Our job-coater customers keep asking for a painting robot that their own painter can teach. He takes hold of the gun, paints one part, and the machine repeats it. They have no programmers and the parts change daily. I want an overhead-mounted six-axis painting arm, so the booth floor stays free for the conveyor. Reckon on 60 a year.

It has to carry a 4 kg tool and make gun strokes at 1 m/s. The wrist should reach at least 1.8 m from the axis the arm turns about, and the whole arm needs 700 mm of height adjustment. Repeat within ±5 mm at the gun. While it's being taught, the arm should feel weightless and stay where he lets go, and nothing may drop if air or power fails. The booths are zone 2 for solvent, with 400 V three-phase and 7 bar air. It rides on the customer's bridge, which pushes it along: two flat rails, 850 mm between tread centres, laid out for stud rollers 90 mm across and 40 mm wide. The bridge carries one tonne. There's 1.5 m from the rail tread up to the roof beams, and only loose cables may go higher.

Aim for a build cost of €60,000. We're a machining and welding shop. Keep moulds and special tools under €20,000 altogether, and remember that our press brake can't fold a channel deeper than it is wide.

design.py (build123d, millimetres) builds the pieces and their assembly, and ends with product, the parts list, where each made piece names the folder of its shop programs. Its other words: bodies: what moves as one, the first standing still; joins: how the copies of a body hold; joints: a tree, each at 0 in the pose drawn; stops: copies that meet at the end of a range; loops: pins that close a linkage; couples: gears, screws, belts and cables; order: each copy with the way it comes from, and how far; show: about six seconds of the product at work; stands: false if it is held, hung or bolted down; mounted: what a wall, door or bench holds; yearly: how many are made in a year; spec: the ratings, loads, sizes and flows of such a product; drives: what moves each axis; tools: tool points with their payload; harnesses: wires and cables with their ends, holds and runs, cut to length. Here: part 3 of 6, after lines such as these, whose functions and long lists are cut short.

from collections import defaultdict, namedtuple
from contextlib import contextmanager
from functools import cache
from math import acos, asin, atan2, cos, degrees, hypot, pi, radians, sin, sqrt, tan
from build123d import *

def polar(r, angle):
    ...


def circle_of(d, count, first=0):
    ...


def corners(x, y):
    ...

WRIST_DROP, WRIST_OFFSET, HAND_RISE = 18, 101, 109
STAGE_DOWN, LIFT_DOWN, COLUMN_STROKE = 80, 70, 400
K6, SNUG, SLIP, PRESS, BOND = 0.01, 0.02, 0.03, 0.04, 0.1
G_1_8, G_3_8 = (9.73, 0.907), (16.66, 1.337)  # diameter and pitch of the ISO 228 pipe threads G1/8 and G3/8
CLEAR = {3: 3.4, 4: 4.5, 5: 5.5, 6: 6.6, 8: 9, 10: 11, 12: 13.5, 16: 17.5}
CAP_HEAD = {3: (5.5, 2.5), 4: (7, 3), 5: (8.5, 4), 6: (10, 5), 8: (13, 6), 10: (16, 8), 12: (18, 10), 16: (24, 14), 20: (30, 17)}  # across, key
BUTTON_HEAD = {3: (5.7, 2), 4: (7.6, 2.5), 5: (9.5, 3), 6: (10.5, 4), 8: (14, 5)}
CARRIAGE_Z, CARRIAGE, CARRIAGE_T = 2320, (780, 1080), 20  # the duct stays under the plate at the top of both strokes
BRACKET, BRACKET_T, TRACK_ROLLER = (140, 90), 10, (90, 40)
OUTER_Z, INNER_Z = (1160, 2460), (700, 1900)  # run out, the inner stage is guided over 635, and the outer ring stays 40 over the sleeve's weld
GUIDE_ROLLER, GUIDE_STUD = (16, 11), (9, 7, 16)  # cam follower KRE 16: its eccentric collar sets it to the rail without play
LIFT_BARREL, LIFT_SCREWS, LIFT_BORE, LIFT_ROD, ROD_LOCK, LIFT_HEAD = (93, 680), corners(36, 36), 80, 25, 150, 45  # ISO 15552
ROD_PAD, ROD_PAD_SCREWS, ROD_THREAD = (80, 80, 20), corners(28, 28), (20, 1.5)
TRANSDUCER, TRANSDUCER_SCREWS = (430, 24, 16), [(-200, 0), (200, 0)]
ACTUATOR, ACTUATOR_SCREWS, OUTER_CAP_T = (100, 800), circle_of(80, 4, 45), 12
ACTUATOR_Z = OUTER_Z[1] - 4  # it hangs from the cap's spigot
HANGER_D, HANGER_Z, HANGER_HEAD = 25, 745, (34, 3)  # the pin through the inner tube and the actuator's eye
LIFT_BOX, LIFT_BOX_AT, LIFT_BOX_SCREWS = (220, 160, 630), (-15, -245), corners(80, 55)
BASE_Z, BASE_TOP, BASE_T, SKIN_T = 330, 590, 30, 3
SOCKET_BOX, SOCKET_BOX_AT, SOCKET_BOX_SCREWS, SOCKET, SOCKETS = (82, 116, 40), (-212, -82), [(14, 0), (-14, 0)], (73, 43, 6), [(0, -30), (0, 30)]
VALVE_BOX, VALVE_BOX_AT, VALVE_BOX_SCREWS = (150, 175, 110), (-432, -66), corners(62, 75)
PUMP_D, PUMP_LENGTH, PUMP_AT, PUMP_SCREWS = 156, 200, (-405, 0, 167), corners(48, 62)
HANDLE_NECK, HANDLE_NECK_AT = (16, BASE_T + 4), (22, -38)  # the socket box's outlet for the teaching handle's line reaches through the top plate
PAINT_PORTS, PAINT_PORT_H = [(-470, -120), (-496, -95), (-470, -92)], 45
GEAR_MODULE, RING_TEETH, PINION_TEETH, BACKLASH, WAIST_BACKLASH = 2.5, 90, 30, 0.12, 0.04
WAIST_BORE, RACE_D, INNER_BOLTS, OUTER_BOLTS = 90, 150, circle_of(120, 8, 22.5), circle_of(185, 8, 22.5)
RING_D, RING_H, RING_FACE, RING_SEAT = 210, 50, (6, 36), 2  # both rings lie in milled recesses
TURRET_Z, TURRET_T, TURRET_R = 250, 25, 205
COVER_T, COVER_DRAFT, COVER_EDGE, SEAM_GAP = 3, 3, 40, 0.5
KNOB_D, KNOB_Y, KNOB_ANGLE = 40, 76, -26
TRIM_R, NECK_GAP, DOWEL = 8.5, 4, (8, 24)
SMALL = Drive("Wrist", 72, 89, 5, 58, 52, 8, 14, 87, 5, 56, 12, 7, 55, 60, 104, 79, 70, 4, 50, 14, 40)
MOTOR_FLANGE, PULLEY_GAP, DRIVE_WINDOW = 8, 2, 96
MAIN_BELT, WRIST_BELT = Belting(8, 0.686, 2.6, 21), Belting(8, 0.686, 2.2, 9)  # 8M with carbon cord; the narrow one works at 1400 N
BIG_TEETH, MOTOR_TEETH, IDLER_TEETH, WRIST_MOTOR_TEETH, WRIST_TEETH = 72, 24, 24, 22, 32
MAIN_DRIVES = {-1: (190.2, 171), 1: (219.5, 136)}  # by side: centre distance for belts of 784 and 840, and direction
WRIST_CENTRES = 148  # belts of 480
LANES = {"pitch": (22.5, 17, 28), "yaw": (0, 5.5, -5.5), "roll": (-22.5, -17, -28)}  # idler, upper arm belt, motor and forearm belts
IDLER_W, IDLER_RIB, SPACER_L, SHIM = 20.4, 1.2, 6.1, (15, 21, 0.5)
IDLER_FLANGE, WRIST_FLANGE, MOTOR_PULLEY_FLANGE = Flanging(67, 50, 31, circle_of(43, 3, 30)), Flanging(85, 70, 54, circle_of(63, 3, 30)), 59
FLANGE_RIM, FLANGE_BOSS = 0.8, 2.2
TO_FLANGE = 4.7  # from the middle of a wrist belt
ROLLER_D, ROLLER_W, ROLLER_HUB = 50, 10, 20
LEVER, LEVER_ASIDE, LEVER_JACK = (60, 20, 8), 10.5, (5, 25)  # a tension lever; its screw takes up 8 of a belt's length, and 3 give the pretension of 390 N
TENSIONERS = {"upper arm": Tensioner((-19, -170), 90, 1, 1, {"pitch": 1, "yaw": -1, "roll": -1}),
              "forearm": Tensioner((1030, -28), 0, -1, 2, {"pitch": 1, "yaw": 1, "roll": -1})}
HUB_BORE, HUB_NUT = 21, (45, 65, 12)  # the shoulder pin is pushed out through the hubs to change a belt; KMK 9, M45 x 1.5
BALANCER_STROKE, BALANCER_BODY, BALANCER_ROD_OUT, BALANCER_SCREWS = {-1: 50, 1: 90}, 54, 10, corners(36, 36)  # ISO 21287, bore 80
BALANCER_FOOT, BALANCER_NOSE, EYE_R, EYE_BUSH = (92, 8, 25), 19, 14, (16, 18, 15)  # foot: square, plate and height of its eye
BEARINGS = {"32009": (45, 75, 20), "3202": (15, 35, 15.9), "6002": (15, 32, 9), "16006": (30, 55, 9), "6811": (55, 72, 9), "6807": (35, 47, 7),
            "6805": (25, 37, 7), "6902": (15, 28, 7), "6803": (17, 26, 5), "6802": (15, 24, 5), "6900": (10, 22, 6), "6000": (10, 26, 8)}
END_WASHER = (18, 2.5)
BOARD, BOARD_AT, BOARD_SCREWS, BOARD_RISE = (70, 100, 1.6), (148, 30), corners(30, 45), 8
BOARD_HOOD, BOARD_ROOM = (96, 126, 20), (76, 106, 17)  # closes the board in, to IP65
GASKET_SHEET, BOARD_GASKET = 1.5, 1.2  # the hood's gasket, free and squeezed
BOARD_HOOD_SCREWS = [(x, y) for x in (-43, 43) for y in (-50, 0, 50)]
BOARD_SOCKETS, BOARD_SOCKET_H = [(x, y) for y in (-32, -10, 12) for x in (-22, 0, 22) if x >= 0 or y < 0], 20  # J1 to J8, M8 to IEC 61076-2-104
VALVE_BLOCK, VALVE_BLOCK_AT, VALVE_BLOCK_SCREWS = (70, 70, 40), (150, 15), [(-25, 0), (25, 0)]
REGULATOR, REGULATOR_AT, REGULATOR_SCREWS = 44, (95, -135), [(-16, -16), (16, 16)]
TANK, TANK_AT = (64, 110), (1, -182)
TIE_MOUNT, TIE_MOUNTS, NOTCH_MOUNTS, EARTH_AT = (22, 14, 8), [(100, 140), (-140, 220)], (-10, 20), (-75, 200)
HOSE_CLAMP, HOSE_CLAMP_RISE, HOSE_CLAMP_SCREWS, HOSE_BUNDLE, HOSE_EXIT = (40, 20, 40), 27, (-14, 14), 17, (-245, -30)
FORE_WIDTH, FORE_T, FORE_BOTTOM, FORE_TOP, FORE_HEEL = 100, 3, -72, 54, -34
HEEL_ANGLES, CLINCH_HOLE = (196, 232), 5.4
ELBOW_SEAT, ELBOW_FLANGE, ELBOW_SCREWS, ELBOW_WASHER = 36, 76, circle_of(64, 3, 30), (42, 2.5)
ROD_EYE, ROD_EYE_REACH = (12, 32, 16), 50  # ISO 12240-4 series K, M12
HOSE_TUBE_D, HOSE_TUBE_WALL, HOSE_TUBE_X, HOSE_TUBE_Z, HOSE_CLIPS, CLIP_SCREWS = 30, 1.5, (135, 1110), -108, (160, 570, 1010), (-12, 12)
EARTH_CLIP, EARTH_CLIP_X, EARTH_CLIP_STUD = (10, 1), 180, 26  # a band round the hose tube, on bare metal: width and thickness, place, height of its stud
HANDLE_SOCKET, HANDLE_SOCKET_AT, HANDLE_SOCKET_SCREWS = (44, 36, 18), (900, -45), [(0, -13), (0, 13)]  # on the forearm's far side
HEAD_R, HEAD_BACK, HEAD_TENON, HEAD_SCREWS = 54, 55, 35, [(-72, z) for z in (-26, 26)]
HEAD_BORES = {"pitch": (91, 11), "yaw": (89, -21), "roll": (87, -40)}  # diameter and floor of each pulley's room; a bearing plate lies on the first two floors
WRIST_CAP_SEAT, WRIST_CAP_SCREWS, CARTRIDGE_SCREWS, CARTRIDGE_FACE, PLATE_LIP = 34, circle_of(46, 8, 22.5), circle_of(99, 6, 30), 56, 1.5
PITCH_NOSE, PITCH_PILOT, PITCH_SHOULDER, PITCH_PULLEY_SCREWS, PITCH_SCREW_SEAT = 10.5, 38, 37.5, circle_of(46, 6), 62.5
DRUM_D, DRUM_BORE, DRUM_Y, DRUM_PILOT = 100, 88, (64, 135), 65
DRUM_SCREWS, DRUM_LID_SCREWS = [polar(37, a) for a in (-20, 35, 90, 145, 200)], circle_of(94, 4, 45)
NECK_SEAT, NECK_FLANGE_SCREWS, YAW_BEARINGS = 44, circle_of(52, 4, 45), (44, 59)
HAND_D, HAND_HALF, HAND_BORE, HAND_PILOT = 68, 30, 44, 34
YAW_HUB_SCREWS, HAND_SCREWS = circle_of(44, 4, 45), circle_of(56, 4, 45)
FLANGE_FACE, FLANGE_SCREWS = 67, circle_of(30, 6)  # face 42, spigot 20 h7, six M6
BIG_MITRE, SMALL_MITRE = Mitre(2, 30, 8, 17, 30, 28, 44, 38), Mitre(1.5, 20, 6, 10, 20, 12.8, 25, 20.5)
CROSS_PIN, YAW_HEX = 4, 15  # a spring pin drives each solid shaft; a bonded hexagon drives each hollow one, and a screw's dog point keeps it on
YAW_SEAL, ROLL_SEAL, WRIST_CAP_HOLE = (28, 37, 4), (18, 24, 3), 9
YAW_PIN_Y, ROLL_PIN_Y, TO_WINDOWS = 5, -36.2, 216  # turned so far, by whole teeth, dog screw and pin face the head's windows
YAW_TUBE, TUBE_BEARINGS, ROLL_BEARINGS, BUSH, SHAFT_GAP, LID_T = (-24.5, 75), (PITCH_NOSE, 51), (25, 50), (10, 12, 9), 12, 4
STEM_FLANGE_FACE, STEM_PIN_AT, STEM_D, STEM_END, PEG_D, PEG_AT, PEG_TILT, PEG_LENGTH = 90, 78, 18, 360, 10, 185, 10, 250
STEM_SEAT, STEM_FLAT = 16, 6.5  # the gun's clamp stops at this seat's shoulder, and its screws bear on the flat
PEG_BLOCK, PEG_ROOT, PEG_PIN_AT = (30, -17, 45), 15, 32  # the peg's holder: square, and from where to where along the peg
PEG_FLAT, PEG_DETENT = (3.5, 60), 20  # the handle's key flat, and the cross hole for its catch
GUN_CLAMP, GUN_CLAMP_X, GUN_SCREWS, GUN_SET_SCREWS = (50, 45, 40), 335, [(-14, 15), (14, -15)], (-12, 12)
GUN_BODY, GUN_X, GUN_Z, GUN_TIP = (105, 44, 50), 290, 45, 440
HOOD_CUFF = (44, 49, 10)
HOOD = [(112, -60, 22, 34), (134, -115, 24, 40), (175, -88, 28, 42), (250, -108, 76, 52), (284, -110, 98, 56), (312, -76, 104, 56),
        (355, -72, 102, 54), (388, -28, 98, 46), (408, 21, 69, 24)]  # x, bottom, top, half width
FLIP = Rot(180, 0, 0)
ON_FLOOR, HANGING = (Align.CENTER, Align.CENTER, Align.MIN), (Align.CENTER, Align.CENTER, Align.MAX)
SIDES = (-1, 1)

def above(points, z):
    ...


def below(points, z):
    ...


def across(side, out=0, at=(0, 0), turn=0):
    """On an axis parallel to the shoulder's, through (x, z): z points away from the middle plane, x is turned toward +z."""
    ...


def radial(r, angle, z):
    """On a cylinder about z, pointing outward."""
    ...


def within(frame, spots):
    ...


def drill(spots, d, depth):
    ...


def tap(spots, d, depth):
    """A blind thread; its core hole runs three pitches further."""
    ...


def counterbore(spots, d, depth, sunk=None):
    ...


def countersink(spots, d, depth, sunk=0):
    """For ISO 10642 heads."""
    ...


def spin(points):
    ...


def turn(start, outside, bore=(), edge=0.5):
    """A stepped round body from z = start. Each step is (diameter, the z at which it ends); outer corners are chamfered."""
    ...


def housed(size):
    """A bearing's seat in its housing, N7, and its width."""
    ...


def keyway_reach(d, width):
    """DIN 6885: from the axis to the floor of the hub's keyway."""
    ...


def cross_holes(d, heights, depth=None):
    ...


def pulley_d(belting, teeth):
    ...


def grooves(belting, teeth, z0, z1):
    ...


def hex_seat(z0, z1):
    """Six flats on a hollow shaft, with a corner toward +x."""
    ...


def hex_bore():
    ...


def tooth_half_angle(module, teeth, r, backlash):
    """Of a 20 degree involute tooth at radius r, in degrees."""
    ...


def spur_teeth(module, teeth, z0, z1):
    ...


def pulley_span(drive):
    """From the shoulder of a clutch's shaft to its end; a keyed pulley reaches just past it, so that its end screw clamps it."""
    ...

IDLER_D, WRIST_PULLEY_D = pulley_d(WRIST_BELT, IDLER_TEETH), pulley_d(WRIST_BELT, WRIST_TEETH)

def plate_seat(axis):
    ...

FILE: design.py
def bearing_plate(axis, size):
    """A wall of the head between two pulleys, so that each pulley has a bearing on both sides."""
    (d, floor), (seat, width), y = HEAD_BORES[axis], housed(size), plate_seat(axis)
    with BuildPart() as plate:
        turn(floor, [(d - SLIP, y + width)], [(BEARINGS[size][1] - 3, y), (seat, y + width)], edge=0.3)
    return plate.part


def make_pitch_bearing_plate():
    return bearing_plate("pitch", "6807")


def make_yaw_bearing_plate():
    return bearing_plate("yaw", "6902")


def make_wrist_cap():
    wall, (seat, width) = FORE_WIDTH / 2, housed("6000")
    with BuildPart() as cap:
        turn(wall + 1 - width, [(WRIST_CAP_SEAT - SLIP, wall), (58, wall + 4), (30, wall + 7)], [(seat, wall + 1), (20, wall + 2), (WRIST_CAP_HOLE, wall + 7)])
        drill(above(WRIST_CAP_SCREWS, wall + 4), CLEAR[4], 4)
    return cap.part


def make_pitch_cartridge():
    seat, width = housed("6811")
    with BuildPart() as cartridge:
        turn(PITCH_SHOULDER, [(HEAD_BORES["pitch"][0] - SLIP, FORE_WIDTH / 2), (2 * HEAD_R, CARTRIDGE_FACE)], [(seat, PITCH_SHOULDER + width), (68, CARTRIDGE_FACE)])
        drill(above(CARTRIDGE_SCREWS, CARTRIDGE_FACE), CLEAR[4], 10)
    return cartridge.part


def make_pitch_hub():
    """Is pushed through its pulley, and runs in a bearing on each side of it."""
    (nose, _, nose_w), (seat, _, width), top = BEARINGS["6807"], BEARINGS["6811"], DRUM_Y[0] + 3
    (tube_seat, tube_w), (y0, y1) = housed("6803"), TUBE_BEARINGS
    with BuildPart() as hub:
        turn(PITCH_NOSE, [(nose + K6, plate_seat("pitch") + nose_w), (PITCH_PILOT - SLIP, PITCH_SHOULDER), (seat + K6, PITCH_SHOULDER + width), (seat + 4, DRUM_Y[0] - 6.5),
                          (84, DRUM_Y[0]), (DRUM_PILOT - SLIP, top)], [(tube_seat, y0 + tube_w), (23, y1), (tube_seat, y1 + tube_w), (33, top)])
        drill(above(PITCH_PULLEY_SCREWS, top), CLEAR[4], top - PITCH_SHOULDER)
        drill(above(PITCH_PULLEY_SCREWS, top), CAP_HEAD[4][0] + 0.5, top - PITCH_SCREW_SEAT)
        drill(above(DRUM_SCREWS, DRUM_Y[0]), 4, 6.5)
    return hub.part


def pulley_face(axis):
    """Where a wrist pulley takes its flange ring."""
    return Pos(0, 0, LANES[axis][2]) * (Pos() if axis == "roll" else FLIP) * Pos(0, 0, TO_FLANGE)


def wrist_teeth(axis):
    grooves(WRIST_BELT, WRIST_TEETH, LANES[axis][2] - TO_FLANGE, LANES[axis][2] + TO_FLANGE)
    drill(within(pulley_face(axis), above(WRIST_FLANGE.screws, 0)), 3, 2 * TO_FLANGE + IDLER_RIB)


def make_pitch_pulley():
    y0, y1 = (LANES["pitch"][2] + side * TO_FLANGE for side in SIDES)
    with BuildPart() as pulley:
        turn(y0, [(WRIST_PULLEY_D, y1), (WRIST_FLANGE.d, y1 + IDLER_RIB), (BEARINGS["6811"][0] + 4, PITCH_SHOULDER)],
             [(WRIST_FLANGE.boss, y0 + FLANGE_BOSS), (PITCH_PILOT, PITCH_SHOULDER)], edge=0.3)
        wrist_teeth("pitch")
        drill(above(PITCH_PULLEY_SCREWS, PITCH_SHOULDER), 4, PITCH_SHOULDER - y0)
    return pulley.part


def make_yaw_pulley():
    y0, y1 = (LANES["yaw"][2] + side * TO_FLANGE for side in SIDES)
    with BuildPart() as pulley:
        turn(y0, [(WRIST_PULLEY_D, y1), (WRIST_FLANGE.d, y1 + IDLER_RIB), (30, PITCH_NOSE - 1), (19.8, PITCH_NOSE)], edge=0.3)
        drill([pulley_face("yaw")], WRIST_FLANGE.boss, FLANGE_BOSS)
        hex_bore()
        wrist_teeth("yaw")
        drill([radial(15, 0, YAW_PIN_Y)], 6, 10)
    return pulley.part


def make_roll_pulley():
    y0, y1 = (LANES["roll"][2] + side * TO_FLANGE for side in SIDES)
    with BuildPart() as pulley:
        turn(HEAD_BORES["roll"][1] + SEAM_GAP, [(SMALL_MITRE.hub, y0 - IDLER_RIB), (WRIST_FLANGE.d, y0), (WRIST_PULLEY_D, y1)],
             [(SMALL_MITRE.bore + SNUG, y1 - FLANGE_BOSS), (WRIST_FLANGE.boss, y1)], edge=0.3)
        wrist_teeth("roll")
        cross_holes(SMALL_MITRE.hub, [ROLL_PIN_Y])
    return pulley.part


YAW_JOURNAL = plate_seat("yaw") + BEARINGS["6902"][2]


def make_yaw_tube():
    (y0, y1), d, gear = YAW_TUBE, BIG_MITRE.bore, WRIST_OFFSET - BIG_MITRE.back
    with BuildPart() as tube:
        turn(y0, [(BEARINGS["6902"][0] - K6, YAW_JOURNAL), (d, gear - 1), (19.6, gear), (d, y1)], [(BUSH[1], y1)], edge=0.3)
        hex_seat(YAW_JOURNAL, TUBE_BEARINGS[0])
        hex_seat(gear, y1)
        cross_holes(d, [YAW_PIN_Y, WRIST_OFFSET - BIG_MITRE.pin_at], d / 2)
    return tube.part


def make_roll_shaft():
    d = SMALL_MITRE.bore
    with BuildPart() as shaft:
        turn(-FORE_WIDTH / 2 - 1, [(d, WRIST_OFFSET - SHAFT_GAP)])
        cross_holes(d, [ROLL_PIN_Y, WRIST_OFFSET - SMALL_MITRE.pin_at])
    return shaft.part


def make_pitch_housing():
    """Its z is the pitch axis; the yaw axis leaves toward -y."""
    (y0, y1), r = DRUM_Y, DRUM_D / 2
    with BuildPart() as housing:
        with BuildSketch(Plane.XY.offset(y0)):
            Circle(r)
            Polygon((0, 0), polar(r, 210), (-31, -r), (31, -r), polar(r, -30), align=None)
        extrude(amount=y1 - y0)
        drill([Pos(0, 0, y1)], DRUM_BORE, y1 - y0 - 4)
        Hole(DRUM_PILOT / 2)
        drill(below(DRUM_SCREWS, y0), CLEAR[4], 4)
        tap(above(DRUM_LID_SCREWS, y1), 3, 8)
        neck = across(-1, r, (0, WRIST_OFFSET))
        drill([neck], NECK_SEAT, 15)
        drill(within(neck, above(NECK_FLANGE_SCREWS, 0)), 4, 15)
    return housing.part


def make_pitch_lid():
    with BuildPart() as lid:
        turn(DRUM_Y[1] - 1.5, [(DRUM_BORE - 0.1, DRUM_Y[1]), (DRUM_D, DRUM_Y[1] + LID_T)])
        drill(above(DRUM_LID_SCREWS, DRUM_Y[1] + LID_T), CLEAR[3], LID_T)
    return lid.part


def make_yaw_neck():
    (z0, z1), (seat, width), face = YAW_BEARINGS, housed("6805"), DRUM_D / 2
    with BuildPart() as neck:
        turn(z0, [(NECK_SEAT - SLIP, face), (61, face + 4), (43, z1 + width + YAW_SEAL[2])], [(seat, z0 + width), (34, z1), (seat, z1 + width + YAW_SEAL[2])])
        drill(above(NECK_FLANGE_SCREWS, face + 4), CLEAR[4], 4)
    return neck.part


def make_yaw_hub():
    (z0, z1), (seat, _, width), face, top = YAW_BEARINGS, BEARINGS["6805"], HAND_RISE - HAND_D / 2, HAND_RISE - SMALL_MITRE.back
    with BuildPart() as hub:
        turn(SMALL_MITRE.back + 1, [(BIG_MITRE.bore, z0), (seat + K6, z1 + width), (YAW_SEAL[0], face - 4), (58, face), (HAND_PILOT - SLIP, top)],
             [(BUSH[1], top - 7), (19, top - 6), (housed("6900")[0], top)], edge=0.3)
        hex_seat(SMALL_MITRE.back + 1, z0)
        cross_holes(BIG_MITRE.bore, [BIG_MITRE.pin_at], BIG_MITRE.bore / 2)
        countersink(below(YAW_HUB_SCREWS, face - 4), 4, 4)
    return hub.part


def make_transfer_shaft():
    d = SMALL_MITRE.bore
    with BuildPart() as shaft:
        turn(SHAFT_GAP, [(d, HAND_RISE - SHAFT_GAP)])
        cross_holes(d, [SMALL_MITRE.pin_at, HAND_RISE - SMALL_MITRE.pin_at])
    return shaft.part


def make_hand_housing():
    """Its z is the flange's axis; the yaw axis comes from +x."""
    r = HAND_D / 2
    with BuildPart() as housing:
        with BuildSketch():
            Circle(r)
            Polygon((0, 0), polar(r, -80), (r, -29), (r, 29), polar(r, 80), align=None)
        extrude(amount=HAND_HALF, both=True)
        Hole(HAND_BORE / 2)
        tap(above(HAND_SCREWS, HAND_HALF) + below(HAND_SCREWS, -HAND_HALF), 3, 8)
        drill([radial(r, 0, 0)], HAND_PILOT, 22)
        tap(within(radial(r, 0, 0), above(YAW_HUB_SCREWS, 0)), 4, 8)
    return housing.part


def make_hand_cap():
    with BuildPart() as cap:
        turn(HAND_HALF - 3, [(HAND_BORE - 0.1, HAND_HALF), (HAND_D, HAND_HALF + LID_T)], edge=1)
        drill(above(HAND_SCREWS, HAND_HALF + LID_T), CLEAR[3], LID_T)
    return cap.part


def make_hand_nose():
    (z0, z1), end = ROLL_BEARINGS, ROLL_BEARINGS[1] + 5 + ROLL_SEAL[2]
    with BuildPart() as nose:
        turn(z0, [(HAND_BORE - SLIP, HAND_HALF), (HAND_D, HAND_HALF + LID_T), (42, end)], [(housed("6900")[0], z0 + 6), (19, z1 - 1), (21, z1), (housed("6802")[0], end)])
        drill(above(HAND_SCREWS, HAND_HALF + LID_T), CLEAR[3], LID_T)
    return nose.part


def make_tool_flange():
    z1 = ROLL_BEARINGS[1]
    with BuildPart() as flange:
        turn(SHAFT_GAP, [(SMALL_MITRE.bore, ROLL_BEARINGS[0] + 7), (12.6, z1), (15 + K6, z1 + 5), (ROLL_SEAL[0], z1 + 6 + ROLL_SEAL[2]),
                         (42, FLANGE_FACE), (20 - K6, FLANGE_FACE + 3)], edge=0.3)
        cross_holes(SMALL_MITRE.bore, [SMALL_MITRE.pin_at])
        drill(above(FLANGE_SCREWS, FLANGE_FACE), 6, FLANGE_FACE - z1 - 6)
    return flange.part


# ======== Gun holder

PEG, STEM_PIN = Pos(0, 0, PEG_AT) * Rot(0, 90 + PEG_TILT, 0), radial(21, 90, STEM_PIN_AT)
PEG_PINS = [across(1, PEG_BLOCK[0] / 2, (0, z)) for z in (0, PEG_PIN_AT)]  # through the stem, and through the peg


def make_gun_stem():
    shoulder = GUN_CLAMP_X - GUN_CLAMP[0] / 2
    with BuildPart() as stem:
        turn(FLANGE_FACE + 4, [(STEM_D, shoulder), (STEM_SEAT - SNUG, STEM_END)])
        with Locations(radial(STEM_FLAT, 0, GUN_CLAMP_X)):
            Box(GUN_CLAMP[0] - 12, STEM_D, STEM_D, align=ON_FLOOR, mode=Mode.SUBTRACT)
        drill([STEM_PIN, PEG * PEG_PINS[0]], CROSS_PIN, 42)
    return stem.part


def make_stem_flange():
    with BuildPart() as flange:
        turn(FLANGE_FACE, [(42, STEM_FLANGE_FACE)], [(20, FLANGE_FACE + 4), (STEM_D + BOND, STEM_FLANGE_FACE)])
        drill(above(FLANGE_SCREWS, STEM_FLANGE_FACE), CLEAR[6], 40)
        drill([STEM_PIN], CROSS_PIN, 42)
    return flange.part


def make_peg_block():
    """Its z is the peg's axis, and the stem crosses it at the origin"""
    square, z0, z1 = PEG_BLOCK
    with BuildPart() as block:
        with Locations((0, 0, z0)):
            Box(square, square, z1 - z0, align=ON_FLOOR)
        drill([PEG.inverse() * Pos(0, 0, PEG_AT + square)], STEM_D + SLIP, 2 * square)
        drill([Pos(0, 0, z1)], PEG_D + SLIP, z1)
        drill(PEG_PINS, CROSS_PIN, square)
    return block.part


def make_handle_peg():
    """The teaching handle is pushed onto it until its catch drops into the cross hole."""
    with BuildPart() as peg:
        turn(PEG_ROOT, [(PEG_D, PEG_LENGTH)])
        with Locations(radial(PEG_FLAT[0], 0, PEG_LENGTH)):
            Box(2 * PEG_FLAT[1], PEG_D, PEG_D, align=ON_FLOOR, mode=Mode.SUBTRACT)
        drill([PEG_PINS[1], radial(PEG_D, 0, PEG_LENGTH - PEG_DETENT)], CROSS_PIN, PEG_BLOCK[0])
    return peg.part


def make_gun_clamp():
    length, _, height = GUN_CLAMP
    with BuildPart() as clamp:
        Box(*GUN_CLAMP)
        drill([radial(length / 2, 0, 0)], STEM_SEAT + K6, length)
        drill(below(GUN_SCREWS, -height / 2), CLEAR[5], height)
        drill(below([(x, 0) for x in GUN_SET_SCREWS], -height / 2), 6, height / 2)
    return clamp.part


def make_signal_board():
    with BuildPart() as board:
        Box(*BOARD, align=ON_FLOOR)
        drill(above(BOARD_SCREWS, BOARD[2]), 3.2, BOARD[2])
    return board.part


def make_board_hood():
    with BuildPart() as hood:
        with BuildSketch():
            RectangleRounded(*BOARD_HOOD[:2], 8)
        extrude(amount=BOARD_HOOD[2])
        with BuildSketch():
            RectangleRounded(*BOARD_ROOM[:2], 6.5)
        extrude(amount=BOARD_ROOM[2], mode=Mode.SUBTRACT)
        drill(above(BOARD_HOOD_SCREWS, BOARD_HOOD[2]), CLEAR[4], BOARD_HOOD[2])
        drill(above(BOARD_SOCKETS, BOARD_HOOD[2]), 8.5, BOARD_HOOD[2])
    return hood.part


def make_board_gasket():
    with BuildPart() as gasket:
        with BuildSketch():
            RectangleRounded(*BOARD_HOOD[:2], 8)
            RectangleRounded(*BOARD_ROOM[:2], 6.5, mode=Mode.SUBTRACT)
        extrude(amount=GASKET_SHEET)
        drill(above(BOARD_HOOD_SCREWS, GASKET_SHEET), CLEAR[4], GASKET_SHEET)
    return gasket.part



def hex_socket(key, z, depth):
    with BuildSketch(Plane.XY.offset(z), mode=Mode.PRIVATE) as socket:
        RegularPolygon(key / 2, 6, major_radius=False)
    extrude(socket.sketch, -depth, mode=Mode.SUBTRACT)


def hexagon(flats, z, height):
    with BuildSketch(Plane.XY.offset(z), mode=Mode.PRIVATE) as nut:
        RegularPolygon(flats / 2, 6, major_radius=False)
    extrude(nut.sketch, height)


def make_cap_screw(d, length):
    with BuildPart() as screw:
        turn(-length, [(d, 0), (CAP_HEAD[d][0], d)], edge=0.3)
        hex_socket(CAP_HEAD[d][1], d, 0.55 * d)
    return screw.part


def make_button_screw(d, length):
    r, key = BUTTON_HEAD[d][0] / 2, BUTTON_HEAD[d][1]
    with BuildPart() as screw:
        spin([(0, -length), (d / 2, -length), (d / 2, 0), (r, 0), (r, 0.1 * d), (0.85 * r, 0.3 * d), (0.62 * key, 0.55 * d), (0, 0.55 * d)])
        hex_socket(key, 0.55 * d, 0.35 * d)
    return screw.part


def make_sunk_screw(d, length):
    with BuildPart() as screw:
        spin([(0, -length), (d / 2, -length), (d / 2, -0.62 * d), (1.12 * d, 0), (0, 0)])
        hex_socket(BUTTON_HEAD[d][1], 0, 0.44 * d)
    return screw.part


def make_set_screw(d, length):
    with BuildPart() as screw:
        turn(-length, [(d, 0)], edge=0.4)
        hex_socket(d / 2, 0, 0.45 * d)
    return screw.part


def make_dog_screw():
    """M6 x 10, from the shoulder that seats on the shaft."""
    with BuildPart() as screw:
        turn(-3, [(CROSS_PIN - 0.05, 0), (6, 7)], edge=0.3)
        hex_socket(3, 7, 3)
    return screw.part


def make_spring_pin(length):
    with BuildPart() as pin:
        turn(-length, [(CROSS_PIN + PRESS, 0)], [(CROSS_PIN / 2, 0)], edge=0.3)
    return pin.part


def make_hex_bolt(d, length):
    with BuildPart() as bolt:
        turn(-length, [(d, 0)], edge=0)
        hexagon(CAP_HEAD[d][0], 0, {6: 4, 10: 6.4, 12: 7.5, 16: 10}[d])
    return bolt.part


def make_nut(d, height, collar=0):
    flats = CAP_HEAD[d][0]
    with BuildPart() as nut:
        hexagon(flats, 0, height)
        if collar:
            with Locations((0, 0, height)):
                Cone(0.47 * flats, 0.4 * flats, collar, align=ON_FLOOR)
        Hole(d / 2)
    return nut.part


def make_clinch_nut():
    with BuildPart() as nut:
        turn(-0.9, [(CLINCH_HOLE, 0), (7.9, 2)], [(4, 2)], edge=0)
    return nut.part


def make_ring(bore, d, length):
    with BuildPart() as ring:
        turn(0, [(d, length)], [(bore, length)], edge=0)
    return ring.part


def make_bearing_ring(size, which):
    bore, d, width = BEARINGS[size]
    race = bore + 0.32 * (d - bore)
    return make_ring(bore, race, width) if which == "inner" else make_ring(race + 0.5, d, width)


def make_earth_stud():
    """The wire's ring lug lies under its toothed washer."""
    with BuildPart() as stud_set:
        turn(-8, [(4, 0.8), (8, 1.4), (4, 6)], edge=0)
        hexagon(7, 1.4, 3.2)
    return stud_set.part


def make_dowel():
    with BuildPart() as dowel:
        turn(0, [DOWEL])
    return dowel.part


def make_locknut():
    bore, d, width = HUB_NUT
    with BuildPart() as nut:
        turn(0, [(bore + 9, 1), (d, width)], [(bore, width)])
        with PolarLocations(d / 2, 4):
            Box(5, 6, 2 * width, mode=Mode.SUBTRACT)
    return nut.part


def make_locking_assembly(size):
    """Drawn tight, with its cones and screws in one"""
    with BuildPart() as ring:
        turn(0, [(size.d, size.length)], [(size.bore, size.length)], edge=0.3)
        Box(size.d, 1.5, 3 * size.length, align=(Align.MIN, Align.CENTER, Align.CENTER), mode=Mode.SUBTRACT)
        heads = circle_of((size.bore + size.d) / 2, size.count, 180 / size.count)
        with Locations(*above(heads, size.length)):
            Cylinder(CAP_HEAD[size.screw][0] / 2, size.screw, align=ON_FLOOR)
        drill(above(heads, size.length + size.screw), CAP_HEAD[size.screw][1] + 0.3, size.screw / 2)
    return ring.part


def make_flanged_bush():
    with BuildPart() as bush:
        turn(-BUSH[2], [(BUSH[1] + PRESS, 0), (YAW_HEX - 0.5, 0.9)], [(BUSH[0] + 0.06, 0.9)], edge=0.2)
    return bush.part


def make_mitre_gear(gear):
    """Straight teeth on a 45 degree cone, whose apex is the origin."""
    m, r = gear.module, gear.module * gear.teeth / 2
    cone, toe = r * sqrt(2), 1 - gear.face / (r * sqrt(2))
    heel = lambda h, k=1: (k * (r + h * m / sqrt(2)), k * (r - h * m / sqrt(2)))
    flank = []
    for h in (-1.2, -0.6, 0, 0.6, 1.2):
        along, wide = polar(cone + h * m, 180 / gear.teeth / sqrt(2) - tooth_half_angle(m, gear.teeth * sqrt(2), cone + h * m, BACKLASH))
        x, z = heel((along - cone) / m)
        flank.append(Vector(x, wide, z))
    section = flank + [Vector(p.X, -p.Y, p.Z) for p in flank[::-1]]
    gap = Solid.make_loft([Wire.make_polygon([p * k for p in section]) for k in (toe - 0.05, 1.02)], ruled=True)
    with BuildPart() as wheel:
        spin([(0, heel(-1.4, toe)[1]), heel(-1.4, toe), heel(1, toe), heel(1), heel(-1.6), (gear.hub / 2, heel(-1.6)[1]),
              (gear.hub / 2, gear.back - 1), (gear.boss / 2, gear.back - 1), (gear.boss / 2, gear.back), (0, gear.back)])
        with PolarLocations(0, gear.teeth):
            add(gap, mode=Mode.SUBTRACT)
        if gear is BIG_MITRE:
            hex_bore()
            drill([radial(gear.hub / 2, 0, gear.pin_at)], 6, gear.hub / 2)
        else:
            Hole(gear.bore / 2)
            cross_holes(gear.hub, [gear.pin_at])
    return wheel.part


SLEWING_H = BASE_Z - TURRET_Z - TURRET_T + 2 * RING_SEAT

def make_slewing_inner_ring():
    with BuildPart() as ring:
        turn(9, [(RACE_D, SLEWING_H)], [(WAIST_BORE, SLEWING_H)])
        drill(above(INNER_BOLTS, SLEWING_H), 10, 24)
    return ring.part


def make_slewing_gear_ring():
    with BuildPart() as ring:
        turn(0, [(RING_D, RING_FACE[0]), (GEAR_MODULE * (RING_TEETH + 2), RING_FACE[1]), (RING_D, RING_H)], [(RACE_D + 0.5, RING_H)], edge=0)
        spur_teeth(GEAR_MODULE, RING_TEETH, *RING_FACE)
        counterbore(above(OUTER_BOLTS, RING_H), 8, RING_H, sunk=12)
    return ring.part


def square_flange(drive, z0, z1):
    with BuildSketch(Plane.XY.offset(z0), mode=Mode.PRIVATE) as plate:
        RectangleRounded(drive.square, drive.square, 6)
    extrude(plate.sketch, z1 - z0)
    drill(above(circle_of(drive.bolt, 4, 45), z1), CLEAR[drive.screw] + 1, z1 - z0)


def motor_square(drive, corner, z0, z1):
    with BuildSketch(Plane.XY.offset(z0), mode=Mode.PRIVATE) as frame:
        Rectangle(drive.motor, drive.motor)
        Circle(corner / 2, mode=Mode.INTERSECT)
    extrude(frame.sketch, z1 - z0)


def fitted_key(d, width, z0, z1, mode=Mode.ADD):
    with Locations((0, 0, z0)):
        Box(keyway_reach(d, width) - 0.3, width, z1 - z0, align=(Align.MIN, Align.CENTER, Align.MIN), mode=mode)


def encoder_screws(drive):
    return circle_of(drive.encoder_d - 10, 2)


def encoder_socket(drive):
    """Sunk into the case, so that the encoder passes its drive's seat before it is plugged."""
    return radial(drive.encoder_d / 2, 90, drive.nose_l + drive.encoder_l / 2)


def make_clutch_case(drive):
    """A drive's parts share one origin: the face that it is bolted by, with the output toward +z."""
    with BuildPart() as case:
        square_flange(drive, -drive.clutch_l, 0)
        Cylinder((drive.nose_d - SLIP) / 2, drive.nose_l, align=ON_FLOOR)
        Hole(drive.shaft + 0.1)
        drill(above(encoder_screws(drive), drive.nose_l), 3, 10)
    return case.part


def make_clutch_shaft(drive):
    """Engaged, as for replay: both halves in one"""
    shoulder = pulley_span(drive)[0]
    with BuildPart() as shaft:
        turn(1 - drive.clutch_l, [(2 * drive.shaft, drive.nose_l - 1), (drive.shaft + 6, shoulder), (drive.shaft, drive.shaft_l)])
        if drive is SMALL:
            fitted_key(drive.shaft, drive.key, shoulder + 1, drive.shaft_l - 1)
        drill([Pos(0, 0, drive.shaft_l)], 6, 18)
        drill(below([(0, 0)], -drive.clutch_l), drive.shaft, 31)
        fitted_key(drive.shaft, drive.key, -drive.clutch_l, 31 - drive.clutch_l, Mode.SUBTRACT)
    return shaft.part


def make_encoder_case(drive):
    top = drive.nose_l + drive.encoder_l
    with BuildPart() as case:
        turn(drive.nose_l, [(drive.encoder_d, top)], [(drive.shaft + 14.4, top)])
        counterbore(above(encoder_screws(drive), top), 3, drive.encoder_l, sunk=drive.encoder_l - 6)
        drill([encoder_socket(drive)], 8.5, 7)
    return case.part


def make_encoder_hub(drive):
    with BuildPart() as hub:
        turn(drive.nose_l, [(drive.shaft + 14, drive.nose_l + drive.encoder_l)], [(drive.shaft + 6, drive.nose_l + drive.encoder_l)])
    return hub.part


def make_reducer_case(drive):
    front, back = -drive.clutch_l, -drive.clutch_l - drive.reducer_l
    with BuildPart() as case:
        square_flange(drive, front - drive.flange_l, front)
        turn(back, [(drive.motor - 1, front)], edge=0)
        motor_square(drive, drive.motor_corner, back, back + 16)
        Hole(drive.shaft / 2 + 0.1)
        drill(below([(0, 0)], back), 2 * drive.shaft + 0.2, drive.reducer_l - 3)
        drill(below([(0, 0)], back), drive.pilot, 3.5)
        drill(below(circle_of(drive.motor_bolt, 4, 45), back), drive.motor_screw, 12)
    return case.part


def make_reducer_output(drive):
    front = -drive.clutch_l
    with BuildPart() as shaft:
        turn(front - drive.reducer_l + 34.1, [(2 * drive.shaft, front - 3.1), (drive.shaft, front + 31)])
        fitted_key(drive.shaft, drive.key, front + 3, front + 28)
    return shaft.part


def make_reducer_input(drive):
    back = -drive.clutch_l - drive.reducer_l
    with BuildPart() as sun:
        turn(back + 5, [(2 * drive.shaft, back + 34)], [(drive.motor_shaft, back + 34)])
        with Locations((0, 0, back)):
            Box(drive.motor, 1.5, 24, align=(Align.MIN, Align.CENTER, Align.MIN), mode=Mode.SUBTRACT)  # the clamping hub's slit
    return sun.part


def motor_sockets(drive):
    """The mouths of the power and the feedback socket, on the motor's +y side; both look toward its flange."""
    z = 34 - drive.clutch_l - drive.reducer_l - drive.motor_l
    return Pos(-9, drive.motor / 2 + 12, z), Pos(12, drive.motor / 2 + 12, z)


def make_motor_case(drive):
    face = -drive.clutch_l - drive.reducer_l
    end = face - drive.motor_l
    with BuildPart() as case:
        motor_square(drive, drive.motor_corner, end + 22, face)
        turn(end, [(drive.motor - 4, face), (drive.pilot - SLIP, face + 3)], edge=1)
        with Locations((0, drive.motor / 2 + 7, end + 24)):
            Box(38, 28, 20)
        for socket, d in zip(motor_sockets(drive), (12.5, 8.5)):
            drill([socket], d, 3)
        bolts = below(circle_of(drive.motor_bolt, 4, 45), end)
        drill(bolts, CLEAR[drive.motor_screw], drive.motor_l)
        drill(bolts, CAP_HEAD[drive.motor_screw][0] + 4, drive.motor_l - MOTOR_FLANGE)
        drill([Pos(0, 0, face + 3)], drive.motor_shaft + 0.2, drive.motor_l - 12)
        drill([Pos(0, 0, face - 14)], drive.motor * 0.55 + 1, drive.motor_l * 0.4 + 2)
    return case.part


def make_motor_rotor(drive):
    face = -drive.clutch_l - drive.reducer_l
    with BuildPart() as rotor:
        turn(face - drive.motor_l + 16, [(drive.motor_shaft, face - 15 - drive.motor_l * 0.4), (drive.motor * 0.55, face - 15), (drive.motor_shaft, face + 30)])
    return rotor.part


def make_belt(belting, wheels):
    """The back of a toothed belt, anticlockwise round (x, y, r); a roller on its back has a negative r. Its teeth lie in the grooves"""
    def loop(grow):
        normals = []
        for (x0, y0, r0), (x1, y1, r1) in zip(wheels, wheels[1:] + wheels[:1]):
            normals.append(degrees(atan2(y1 - y0, x1 - x0) - acos((r0 - r1) / hypot(x1 - x0, y1 - y0))))
        with BuildSketch(mode=Mode.PRIVATE) as area:
            with BuildLine():
                arcs = []
                for (x, y, r), a, b in zip(wheels, normals[-1:] + normals, normals):
                    wrap = (b - a) % 360 if r > 0 else -((a - b) % 360)
                    arcs.append(ThreePointArc(*[Vector(x, y) + polar(r + grow, a + wrap * f) for f in (0, 0.5, 1)]))
                for one, other in zip(arcs, arcs[1:] + arcs[:1]):
                    Line(one @ 1, other @ 0)
            make_face()
        return area.sketch
    with BuildPart() as belt:
        extrude(loop(belting.back - 0.02), belting.width / 2, both=True)
        extrude(loop(0.02), belting.width, both=True, mode=Mode.SUBTRACT)
    return belt.part


def make_axis_belt(side):
    return make_belt(MAIN_BELT, [(0, 0, pulley_d(MAIN_BELT, BIG_TEETH) / 2), (MAIN_DRIVES[side][0], 0, pulley_d(MAIN_BELT, MOTOR_TEETH) / 2)])


def make_wrist_motor_belt():
    return make_belt(WRIST_BELT, [(0, 0, IDLER_D / 2), (WRIST_CENTRES, 0, pulley_d(WRIST_BELT, WRIST_MOTOR_TEETH) / 2)])


def make_arm_belt(arm, far_pulley, d):
    pivot, turned = TENSIONERS[arm][:2]
    x, z, _ = Vector(pivot) + polar(LEVER[0], turned)
    return make_belt(WRIST_BELT, [(0, 0, IDLER_D / 2), (x, z, -ROLLER_D / 2 - WRIST_BELT.back), (*far_pulley, d / 2)])


def make_tensioner_stud():
    with BuildPart() as stud_bolt:
        turn(0.1 - ROLLER_W / 2, [(ROLLER_HUB, LEVER_ASIDE - LEVER[2] / 2), (8, LEVER_ASIDE + LEVER[2] / 2)], edge=0.3)
        hex_socket(4, LEVER_ASIDE + LEVER[2] / 2, 4)
    return stud_bolt.part


def make_tensioner_roller():
    with BuildPart() as roller:
        turn(-ROLLER_W / 2, [(ROLLER_D, ROLLER_W / 2)], [(ROLLER_HUB + BOND, ROLLER_W / 2)], edge=0.3)
    return roller.part


def make_guide_roller_stud():
    """From the shoulder that lies on the carrier's boss."""
    collar, height, length = GUIDE_STUD
    with BuildPart() as stud_bolt:
        turn(-GUIDE_ROLLER[1] - 1.2, [(12, 0), (collar, height), (6, length)], edge=0.3)
        hex_socket(3, length, 3)
    return stud_bolt.part


def make_guide_roller():
    with BuildPart() as roller:
        turn(-GUIDE_ROLLER[1] - 0.6, [(GUIDE_ROLLER[0], -0.6)], [(12 + BOND, -0.6)], edge=0.3)
    return roller.part


BALANCER_PORT, BALANCER_END, BALANCER_ROD_END = Pos(BALANCER_FOOT[2] + 10, 0, -47.5) * FLIP, radial(BALANCER_FOOT[2], 0, 0), radial(-BALANCER_NOSE, 0, 0)


def make_balancer_barrel(side):
    """The foot's eye is the origin, and the rod leaves toward +x. The port lies behind the piston, so that it pushes."""
    front = BALANCER_FOOT[2] + BALANCER_BODY + BALANCER_STROKE[side]
    with BuildPart() as barrel:
        with BuildSketch(Plane.YZ.offset(front)):
            RectangleRounded(95, 95, 12)
        extrude(amount=BALANCER_FOOT[2] - front)
        drill([radial(front - 17, 0, 0)], 80, BALANCER_STROKE[side] + 20)
        drill([radial(front, 0, 0)], 20.1, 20)
        drill(within(BALANCER_END, below(BALANCER_SCREWS, 0)), 10, 16)
        drill([BALANCER_PORT], G_1_8[0], PORT_DEPTH)  # ISO 21287 gives this bore a G1/8 port
    return barrel.part


def make_balancer_rod(side):
    """The middle of its eye is the origin, and the piston lies toward -x."""
    length = BALANCER_ROD_OUT + 17 + BALANCER_STROKE[side]
    with BuildPart() as rod:
        with Locations(BALANCER_ROD_END):
            Cylinder(10, length, align=HANGING)
            with Locations((0, 0, -length)):
                Cylinder(39.95, 20, align=HANGING)
        drill([BALANCER_ROD_END], 12, 22)
    return rod.part


BURST_VALVE_H, BURST_VALVE_STUD, PORT_DEPTH = 22, 8, 9


def make_burst_valve(thread, d, flats):
    with BuildPart() as valve:
        turn(-BURST_VALVE_STUD, [(thread[0], 0), (d, BURST_VALVE_H - 4)])
        hexagon(flats, BURST_VALVE_H - 4, 4)
    return valve.part


def make_lip_seal(bore, d, width):
    with BuildPart() as seal:
        spin([(bore / 2 + 1, 0), (d / 2, 0), (d / 2, width), (bore / 2 + 1.5, width), (bore / 2 + 1.5, width / 2), (bore / 2 + 0.5, width - 0.5),
              (bore / 2, width - 0.5), (bore / 2, width - 1)])
    return seal.part


def make_blanking_plug():
    with BuildPart() as plug:
        turn(-5, [(WRIST_CAP_HOLE + 0.1, -1)], edge=0.3)
    return plug.part


def make_board_socket():
    """Stands on the board; the seal on its collar presses against the hood."""
    collar = BOARD_GASKET + BOARD_ROOM[2] - BOARD_RISE - BOARD[2]
    with BuildPart() as socket:
        turn(0, [(12, collar), (8, BOARD_SOCKET_H)], edge=0.3)
        drill([Pos(0, 0, BOARD_SOCKET_H)], 6.4, 7)
    return socket.part


def make_rod_end(female):
    """The ball's centre is the origin, its bore lies along z, and the shank points to +x."""
    with BuildPart() as end:
        Cylinder(ROD_EYE[1] / 2, 12)
        with Locations(radial(13, 0, 0)):
            Cylinder(5.5, 10, align=ON_FLOOR)
        with Locations(radial(20, 0, 0)):
            Cylinder(*((9.5, ROD_EYE_REACH - 20) if female else (6, 34)), align=ON_FLOOR)
        Sphere(11.15, mode=Mode.SUBTRACT)
        if female:
            drill([radial(ROD_EYE_REACH, 0, 0)], 12, 23)
            with Locations(*above([(ROD_EYE_REACH, 0)], 8.5), *below([(ROD_EYE_REACH, 0)], -8.5)):
                Box(20, 20, 2, align=ON_FLOOR, mode=Mode.SUBTRACT)  # spanner flats
    return end.part


def make_rod_end_ball():
    with BuildPart() as ball:
        Sphere(11.1)
        Box(30, 30, ROD_EYE[2], mode=Mode.INTERSECT)
        Hole(ROD_EYE[0] / 2)
    return ball.part


PISTON = 40
LIFT_PORT = radial(LIFT_BARREL[0] / 2, 0, ROD_LOCK + LIFT_HEAD / 2 - LIFT_BARREL[1])
TRANSDUCER_SEAT = Pos(0, 0, -LIFT_HEAD - (COLUMN_STROKE + PISTON) / 2) * radial(LIFT_BARREL[0] / 2 - 3, 90, 0)


def make_lift_barrel():
    size, length = LIFT_BARREL
    with BuildPart() as barrel:
        with BuildSketch():
            RectangleRounded(size - 6, size - 6, 12)
        extrude(amount=-length)
        with Locations((0, 0, 0), (0, 0, ROD_LOCK + LIFT_HEAD - length), (0, 0, LIFT_HEAD - length)):
            Box(size, size, LIFT_HEAD, align=HANGING)
        drill(below([(0, 0)], ROD_LOCK + LIFT_HEAD - length), LIFT_BORE, COLUMN_STROKE + PISTON)
        with Locations((0, 0, -length)):
            Cylinder(18, 4, align=HANGING)  # the rod's wiper
        with Locations(*[Rot(0, 0, a) * LIFT_PORT * Pos(0, y) for a in (90, 180, 270) for y in (-20, 20)]):
            Cone(5, 3.5, 3, align=ON_FLOOR)  # the heads of the front cap's screws
        drill(below([(0, 0)], -length - 4), LIFT_ROD + BOND, ROD_LOCK + LIFT_HEAD + 4)
        drill([LIFT_PORT], G_3_8[0], PORT_DEPTH)  # ISO 15552 gives this bore a G3/8 port
        drill(above(LIFT_SCREWS, 0), 10, 18)
        drill(within(TRANSDUCER_SEAT, above(TRANSDUCER_SCREWS, 0)), 4, 3)
    return barrel.part


def make_lift_rod():
    piston = CARRIAGE_Z - LIFT_BARREL[1] + ROD_LOCK + LIFT_HEAD + STAGE_DOWN - OUTER_Z[0]
    with BuildPart() as rod:
        turn(1, [(ROD_THREAD[0], 41), (LIFT_ROD, piston), (LIFT_BORE - BOND, piston + PISTON)], edge=0.2)
    return rod.part


def make_transducer():
    with BuildPart() as transducer:
        Box(*TRANSDUCER, align=ON_FLOOR)
        counterbore(above(TRANSDUCER_SCREWS, TRANSDUCER[2]), 4, TRANSDUCER[2], sunk=8.5)
    return transducer.part


def make_actuator_case():
    d, length = ACTUATOR
    with BuildPart() as case:
        turn(-length, [(d, 0), (26, OUTER_CAP_T)], edge=1)
        drill(below([(0, 0)], 40 - length), 70, COLUMN_STROKE + PISTON)
        drill(below([(0, 0)], -length), 50.1, 40)
        drill(above(ACTUATOR_SCREWS, 0), 8, 18)
    return case.part


def make_actuator_rod():
    nut = ACTUATOR_Z - ACTUATOR[1] + 40 + LIFT_DOWN - INNER_Z[0]
    with BuildPart() as rod:
        turn(HANGER_Z - INNER_Z[0] + 28, [(50, nut), (69.9, nut + PISTON)])
        with Locations(radial(0, 0, HANGER_Z - INNER_Z[0])):
            Cylinder(32, 20)  # a spherical eye GE 25, drawn in one
            Hole(HANGER_D / 2)
    return rod.part


def make_track_roller():
    with BuildPart() as roller:
        turn(-36, [(20, 0), (40, 15), (TRACK_ROLLER[0], 15 + TRACK_ROLLER[1])], edge=2)
        hex_socket(12, 15 + TRACK_ROLLER[1], 8)
    return roller.part


def cabinet(size, screws, d):
    """A closed unit that hangs by tapped holes in its top."""
    with BuildSketch(mode=Mode.PRIVATE) as plan:
        RectangleRounded(*size[:2], 4)
    extrude(plan.sketch, -size[2])
    drill(above(screws, 0), d, 18)


def make_lift_valve_cabinet():
    with BuildPart() as box:
        cabinet(LIFT_BOX, LIFT_BOX_SCREWS, 8)
        drill([across(-1, LIFT_BOX[1] / 2, (x, z + 110 - LIFT_BOX[2])) for x, z in corners(35, 38)], 20, 6)
    return box.part


VALVE_BOX_BOND, PUMP_BOND = across(1, VALVE_BOX[1] / 2, (-50, -70)), Pos(0, 50 - PUMP_AT[2]) * radial(18, 180, -PUMP_SCREWS[0][1])


def make_paint_valve_box():
    with BuildPart() as box:
        cabinet(VALVE_BOX, VALVE_BOX_SCREWS, 6)
        with Locations(*[Pos(0, y) * radial(VALVE_BOX[0] / 2, 0, -85) for y in (-25, 25)]):
            Cone(5, 3.5, 3, align=ON_FLOOR)  # the heads of its valves' screws
        with Locations(*[(x - VALVE_BOX_AT[0], y - VALVE_BOX_AT[1]) for x, y in PAINT_PORTS]):
            Cylinder(8, PAINT_PORT_H, align=ON_FLOOR)
        drill([VALVE_BOX_BOND], 4, 10)
    return box.part


def make_paint_pump():
    """Its z runs through both diaphragms; it stands on its -y side."""
    r, half = PUMP_D / 2, PUMP_LENGTH / 2
    with BuildPart() as pump:
        head = [(48, 40), (r - 6, 55), (r, 55), (r, 82), (r - 8, 86), (40, half - 3), (12, half), (12, half + 6), (0, half + 6)]
        spin([(x, -z) for x, z in head[::-1]] + head)
        with BuildSketch(*[Plane(end * Pos(0, 0, 82)) for end in (Pos(), FLIP)]):
            with PolarLocations(r - 14, 6, 30):
                RegularPolygon(5, 6, major_radius=False)
        extrude(amount=12)  # the covers' bolts
        for z in (-PUMP_SCREWS[0][1], PUMP_SCREWS[0][1]):
            with BuildSketch(Plane.XY.offset(z)):
                with Locations((0, -PUMP_AT[2])):
                    Rectangle(120, 6, align=(Align.CENTER, Align.MIN))
                    Rectangle(36, PUMP_AT[2], align=(Align.CENTER, Align.MIN))
            extrude(amount=12, both=True)
        with Locations((0, -r - 30)):
            Cylinder(14, 2 * PUMP_SCREWS[0][1])
        drill([across(1, 6 - PUMP_AT[2], at) for at in PUMP_SCREWS], CLEAR[6], 6)
        drill([PUMP_BOND], 4, 10)
    return pump.part


SOCKET_INLETS = [Pos(*at) * radial(SOCKET_BOX[0] / 2 + 10, 180, SOCKET_BOX[2] / 2) for at in SOCKETS]  # glands for the cabinet's cables
HANDLE_OUTLET = Pos(*HANDLE_NECK_AT, -HANDLE_NECK[1]) * FLIP


def make_socket_box():
    with BuildPart() as box:
        with BuildSketch():
            RectangleRounded(*SOCKET_BOX[:2], 8)
        extrude(amount=SOCKET_BOX[2])
        with Locations(*above(SOCKETS, SOCKET_BOX[2])):
            Box(*SOCKET, align=ON_FLOOR)
        with Locations(*SOCKET_INLETS):
            Cylinder(17, 10, align=HANGING)
        with Locations(HANDLE_OUTLET):
            Cylinder(HANDLE_NECK[0] / 2, HANDLE_NECK[1], align=HANGING)
        drill([HANDLE_OUTLET], 12.5, 3)
        drill(above(SOCKET_BOX_SCREWS, SOCKET_BOX[2]), CLEAR[5], SOCKET_BOX[2])
    return box.part


def make_conduit_gland():
    with BuildPart() as gland:
        turn(-14, [(32, 0), (36, 28)], edge=1)
        hexagon(38, 0, 8)
        Hole(14.25)
    return gland.part


def make_bulkhead_union():
    with BuildPart() as union:
        turn(-BASE_T - 8, [(13, -BASE_T), (16, 0), (14, 18)])
        hexagon(19, 0, 7)
        Hole(3)
    return union.part


VALVE_SOCKET, REGULATOR_SOCKET = across(1, 15, (0, VALVE_BLOCK[2] + 16)), radial(18, 0, 60)


def make_valve_block():
    with BuildPart() as block:
        Box(*VALVE_BLOCK, align=ON_FLOOR)
        with Locations((0, 0, VALVE_BLOCK[2])):
            Box(38, 30, 26, align=ON_FLOOR)  # both solenoids and their switches, under one cap
        drill([VALVE_SOCKET], 12.5, 3)
        drill(above(VALVE_BLOCK_SCREWS, VALVE_BLOCK[2]), CLEAR[5], VALVE_BLOCK[2])
    return block.part


def make_regulator():
    with BuildPart() as regulator:
        Box(REGULATOR, REGULATOR, 28, align=ON_FLOOR)
        turn(20, [(36, 76)], edge=2)
        drill([REGULATOR_SOCKET], 8.5, 7)
        drill(above(REGULATOR_SCREWS, 28), CLEAR[4], 28)
    return regulator.part


def make_air_tank():
    with BuildPart() as tank:
        turn(-16, [(10, 0), (24, 8), (TANK[0], TANK[1])], edge=0)
        fillet(tank.edges().filter_by(GeomType.CIRCLE).sort_by(SortBy.RADIUS)[-2:], 14)
    return tank.part


def make_ball_knob():
    with BuildPart() as knob:
        with Locations((0, 0, KNOB_D / 2 - 3)):
            Sphere(KNOB_D / 2)
        split(bisect_by=Plane.XY)
        drill([FLIP], 8, 15)
    return knob.part


def make_tube_grommet():
    with BuildPart() as grommet:
        turn(-12, [(HOSE_TUBE_D - 2 * HOSE_TUBE_WALL + 1.4, 0), (HOSE_TUBE_D, 4)], [(HOSE_BUNDLE, 4)], edge=1)
    return grommet.part


def make_earth_clip():
    """Drawn shut, without its lock"""
    width, t = EARTH_CLIP
    with BuildPart() as clip:
        with BuildSketch():
            Circle(HOSE_TUBE_D / 2 + t)
            Rectangle(EARTH_CLIP_STUD, width + 2, align=(Align.MIN, Align.CENTER))
            Circle(HOSE_TUBE_D / 2, mode=Mode.SUBTRACT)
        extrude(amount=width / 2, both=True)
        drill([radial(EARTH_CLIP_STUD, 0, 0)], 4, 9)
    return clip.part


def make_handle_socket():
    """Its lead leaves toward -x; a screw cap shuts it while no handle is plugged in."""
    length, _, height = HANDLE_SOCKET
    with BuildPart() as box:
        with BuildSketch():
            RectangleRounded(*HANDLE_SOCKET[:2], 4)
        extrude(amount=height)
        with Locations(radial(length / 2, 0, height / 2)):
            Cylinder(7.5, 14, align=ON_FLOOR)
        counterbore(above(HANDLE_SOCKET_SCREWS, height), 4, height, sunk=height - 12)
    return box.part


def make_tie_mount(screw):
    with BuildPart() as mount:
        Box(*TIE_MOUNT, align=ON_FLOOR)
        with Locations((7, 0, 3), (-7, 0, 3)):
            Box(5, 14, 2.5, mode=Mode.SUBTRACT)
        counterbore([Pos(0, 0, TIE_MOUNT[2])], screw, TIE_MOUNT[2], sunk=screw)
    return mount.part


GUN_BOND = across(-1, GUN_BODY[1] / 2, (10, 15))


def make_spray_gun():
    """Its z is the nozzle's axis; it stands on its +x side."""
    length, width, height = GUN_BODY
    with BuildPart() as gun:
        with BuildSketch():
            RectangleRounded(height, width, 4)
        extrude(amount=length)
        turn(10, [(30, length + 8), (44, GUN_TIP - GUN_X - 18), (34, GUN_TIP - GUN_X - 10)], edge=2)
        with Locations(*above([(-12, 0), (12, 0)], GUN_TIP - GUN_X - 12)):
            Cone(5, 3, 12, align=ON_FLOOR)  # the air cap's horns
        drill(gun_threads(), 5, 12)
        drill([GUN_BOND], 4, 10)
    return gun.part


def gun_threads():
    return [Pos(0, y, 0) * radial(GUN_BODY[2] / 2, 0, GUN_CLAMP_X + x - GUN_X) for x, y in GUN_SCREWS]


def make_hood_tie():
    return make_ring(HOOD_CUFF[1], HOOD_CUFF[1] + 2.4, 4.8)


def make_gun_hood():
    """A cloth bag, drawn shut behind the air cap."""
    def folds(wall):
        rings = []
        for k, (x, z0, z1, wide) in enumerate(HOOD):
            crease = 0.07 * (0 < k < len(HOOD) - 1)
            rim = [polar(1 + crease * (-1) ** n, 30 * n) for n in range(12)]
            rings.append(Wire.make_polygon([(x, u * (wide - wall), (z0 + z1) / 2 + v * ((z1 - z0) / 2 - wall)) for u, v in rim]))
        return Solid.make_loft(rings, ruled=True)
    with BuildPart() as hood:
        add(folds(0))
        add(folds(1.2), mode=Mode.SUBTRACT)
        with Locations(radial(HOOD[-1][0] - 1, 0, GUN_Z)):
            add(make_ring(*HOOD_CUFF))
        drill([Rot(0, 90, 0) * PEG * Pos(0, 0, PEG_LENGTH)], 12, PEG_LENGTH)
    return hood.part


# ======== Every copy's place and body, in the order of assembly
# Threads without a locking nut get medium threadlocker, and the wrist's lids flange sealant; neither is drawn

places, bodies, joins, order, fasteners = defaultdict(list), defaultdict(list, carriage=[]), [], [], {}
benches = [order]
SCREW_STANDARD = {"Cap screw": "ISO4762", "Button screw": "ISO7380", "Sunk screw": "ISO10642", "Set screw": "ISO4026", "Hex bolt": "ISO4017"}
CAP, BUTTON, SUNK, SET, HEX = SCREW_STANDARD
UP, DOWN = Vector(0, 0, 1), Vector(0, 0, -1)


def point(frame, *at):
    return [round(v, 3) for v in (frame * Pos(*at or (0, 0, 0))).position]


def heading(frame, *way):
    return (frame * Pos(*way or (0, 0, 1))).position - frame.position


def copy_of(piece, place, body):
    places[piece].append(place)
    bodies[body].append(name := f"{piece}-{len(places[piece])}")
    return name


def put(copies, way=None, travel=400, **words):
    benches[-1].append({"put": copies, **({"from": [round(v, 6) for v in way], "travel": travel} if way is not None and benches[-1] else {}), **words})


def fit(piece, place, body, way=1, travel=400, **joined):
    """One copy. It comes from its own +z (way 1), -z (way -1) or a given direction; press=, weld= and the like name what it is joined to."""
    name = copy_of(piece, place, body)
    put([name], heading(place) * way if way in (1, -1) else way, travel)
    joins.extend([name, other, kind] for kind, other in joined.items())
    return name


def screws(kind, d, length, spots, body, beside=None):
    """beside: the side that they are brought in from, where something stands over them."""
    piece = f"{kind} M{d}x{length}"
    fasteners[piece] = {"bought": f"{SCREW_STANDARD[kind]} M{d}x{length}", **({"finish": "zinc steel"} if kind in (BUTTON, SUNK, HEX) else {})}
    by_way = defaultdict(list)
    for spot in spots:
        by_way[tuple(round(v, 6) for v in heading(spot))].append(copy_of(piece, spot, body))
    for way, copies in by_way.items():
        put(copies, path=[list(Vector(way) * (length + 10)), list(beside)]) if beside else put(copies, way, length + 2)


def end_screw(place, body, length=14):
    fit("End washer", place, body, travel=5)
    screws(BUTTON, 6, length + 2, [place * Pos(0, 0, END_WASHER[1])], body)


def keeper(place, body):
    fit("Keeper washer", place, body, travel=5)
    screws(BUTTON, 8, 20, [place * Pos(0, 0, ELBOW_WASHER[1])], body)


def unit(parts, place, way=1, travel=400):
    """The parts of one bought unit, as (piece, body), in one step."""
    names = [copy_of(piece, place, body) for piece, body in parts]
    put(names, heading(place) * way if way in (1, -1) else way, travel)
    return names
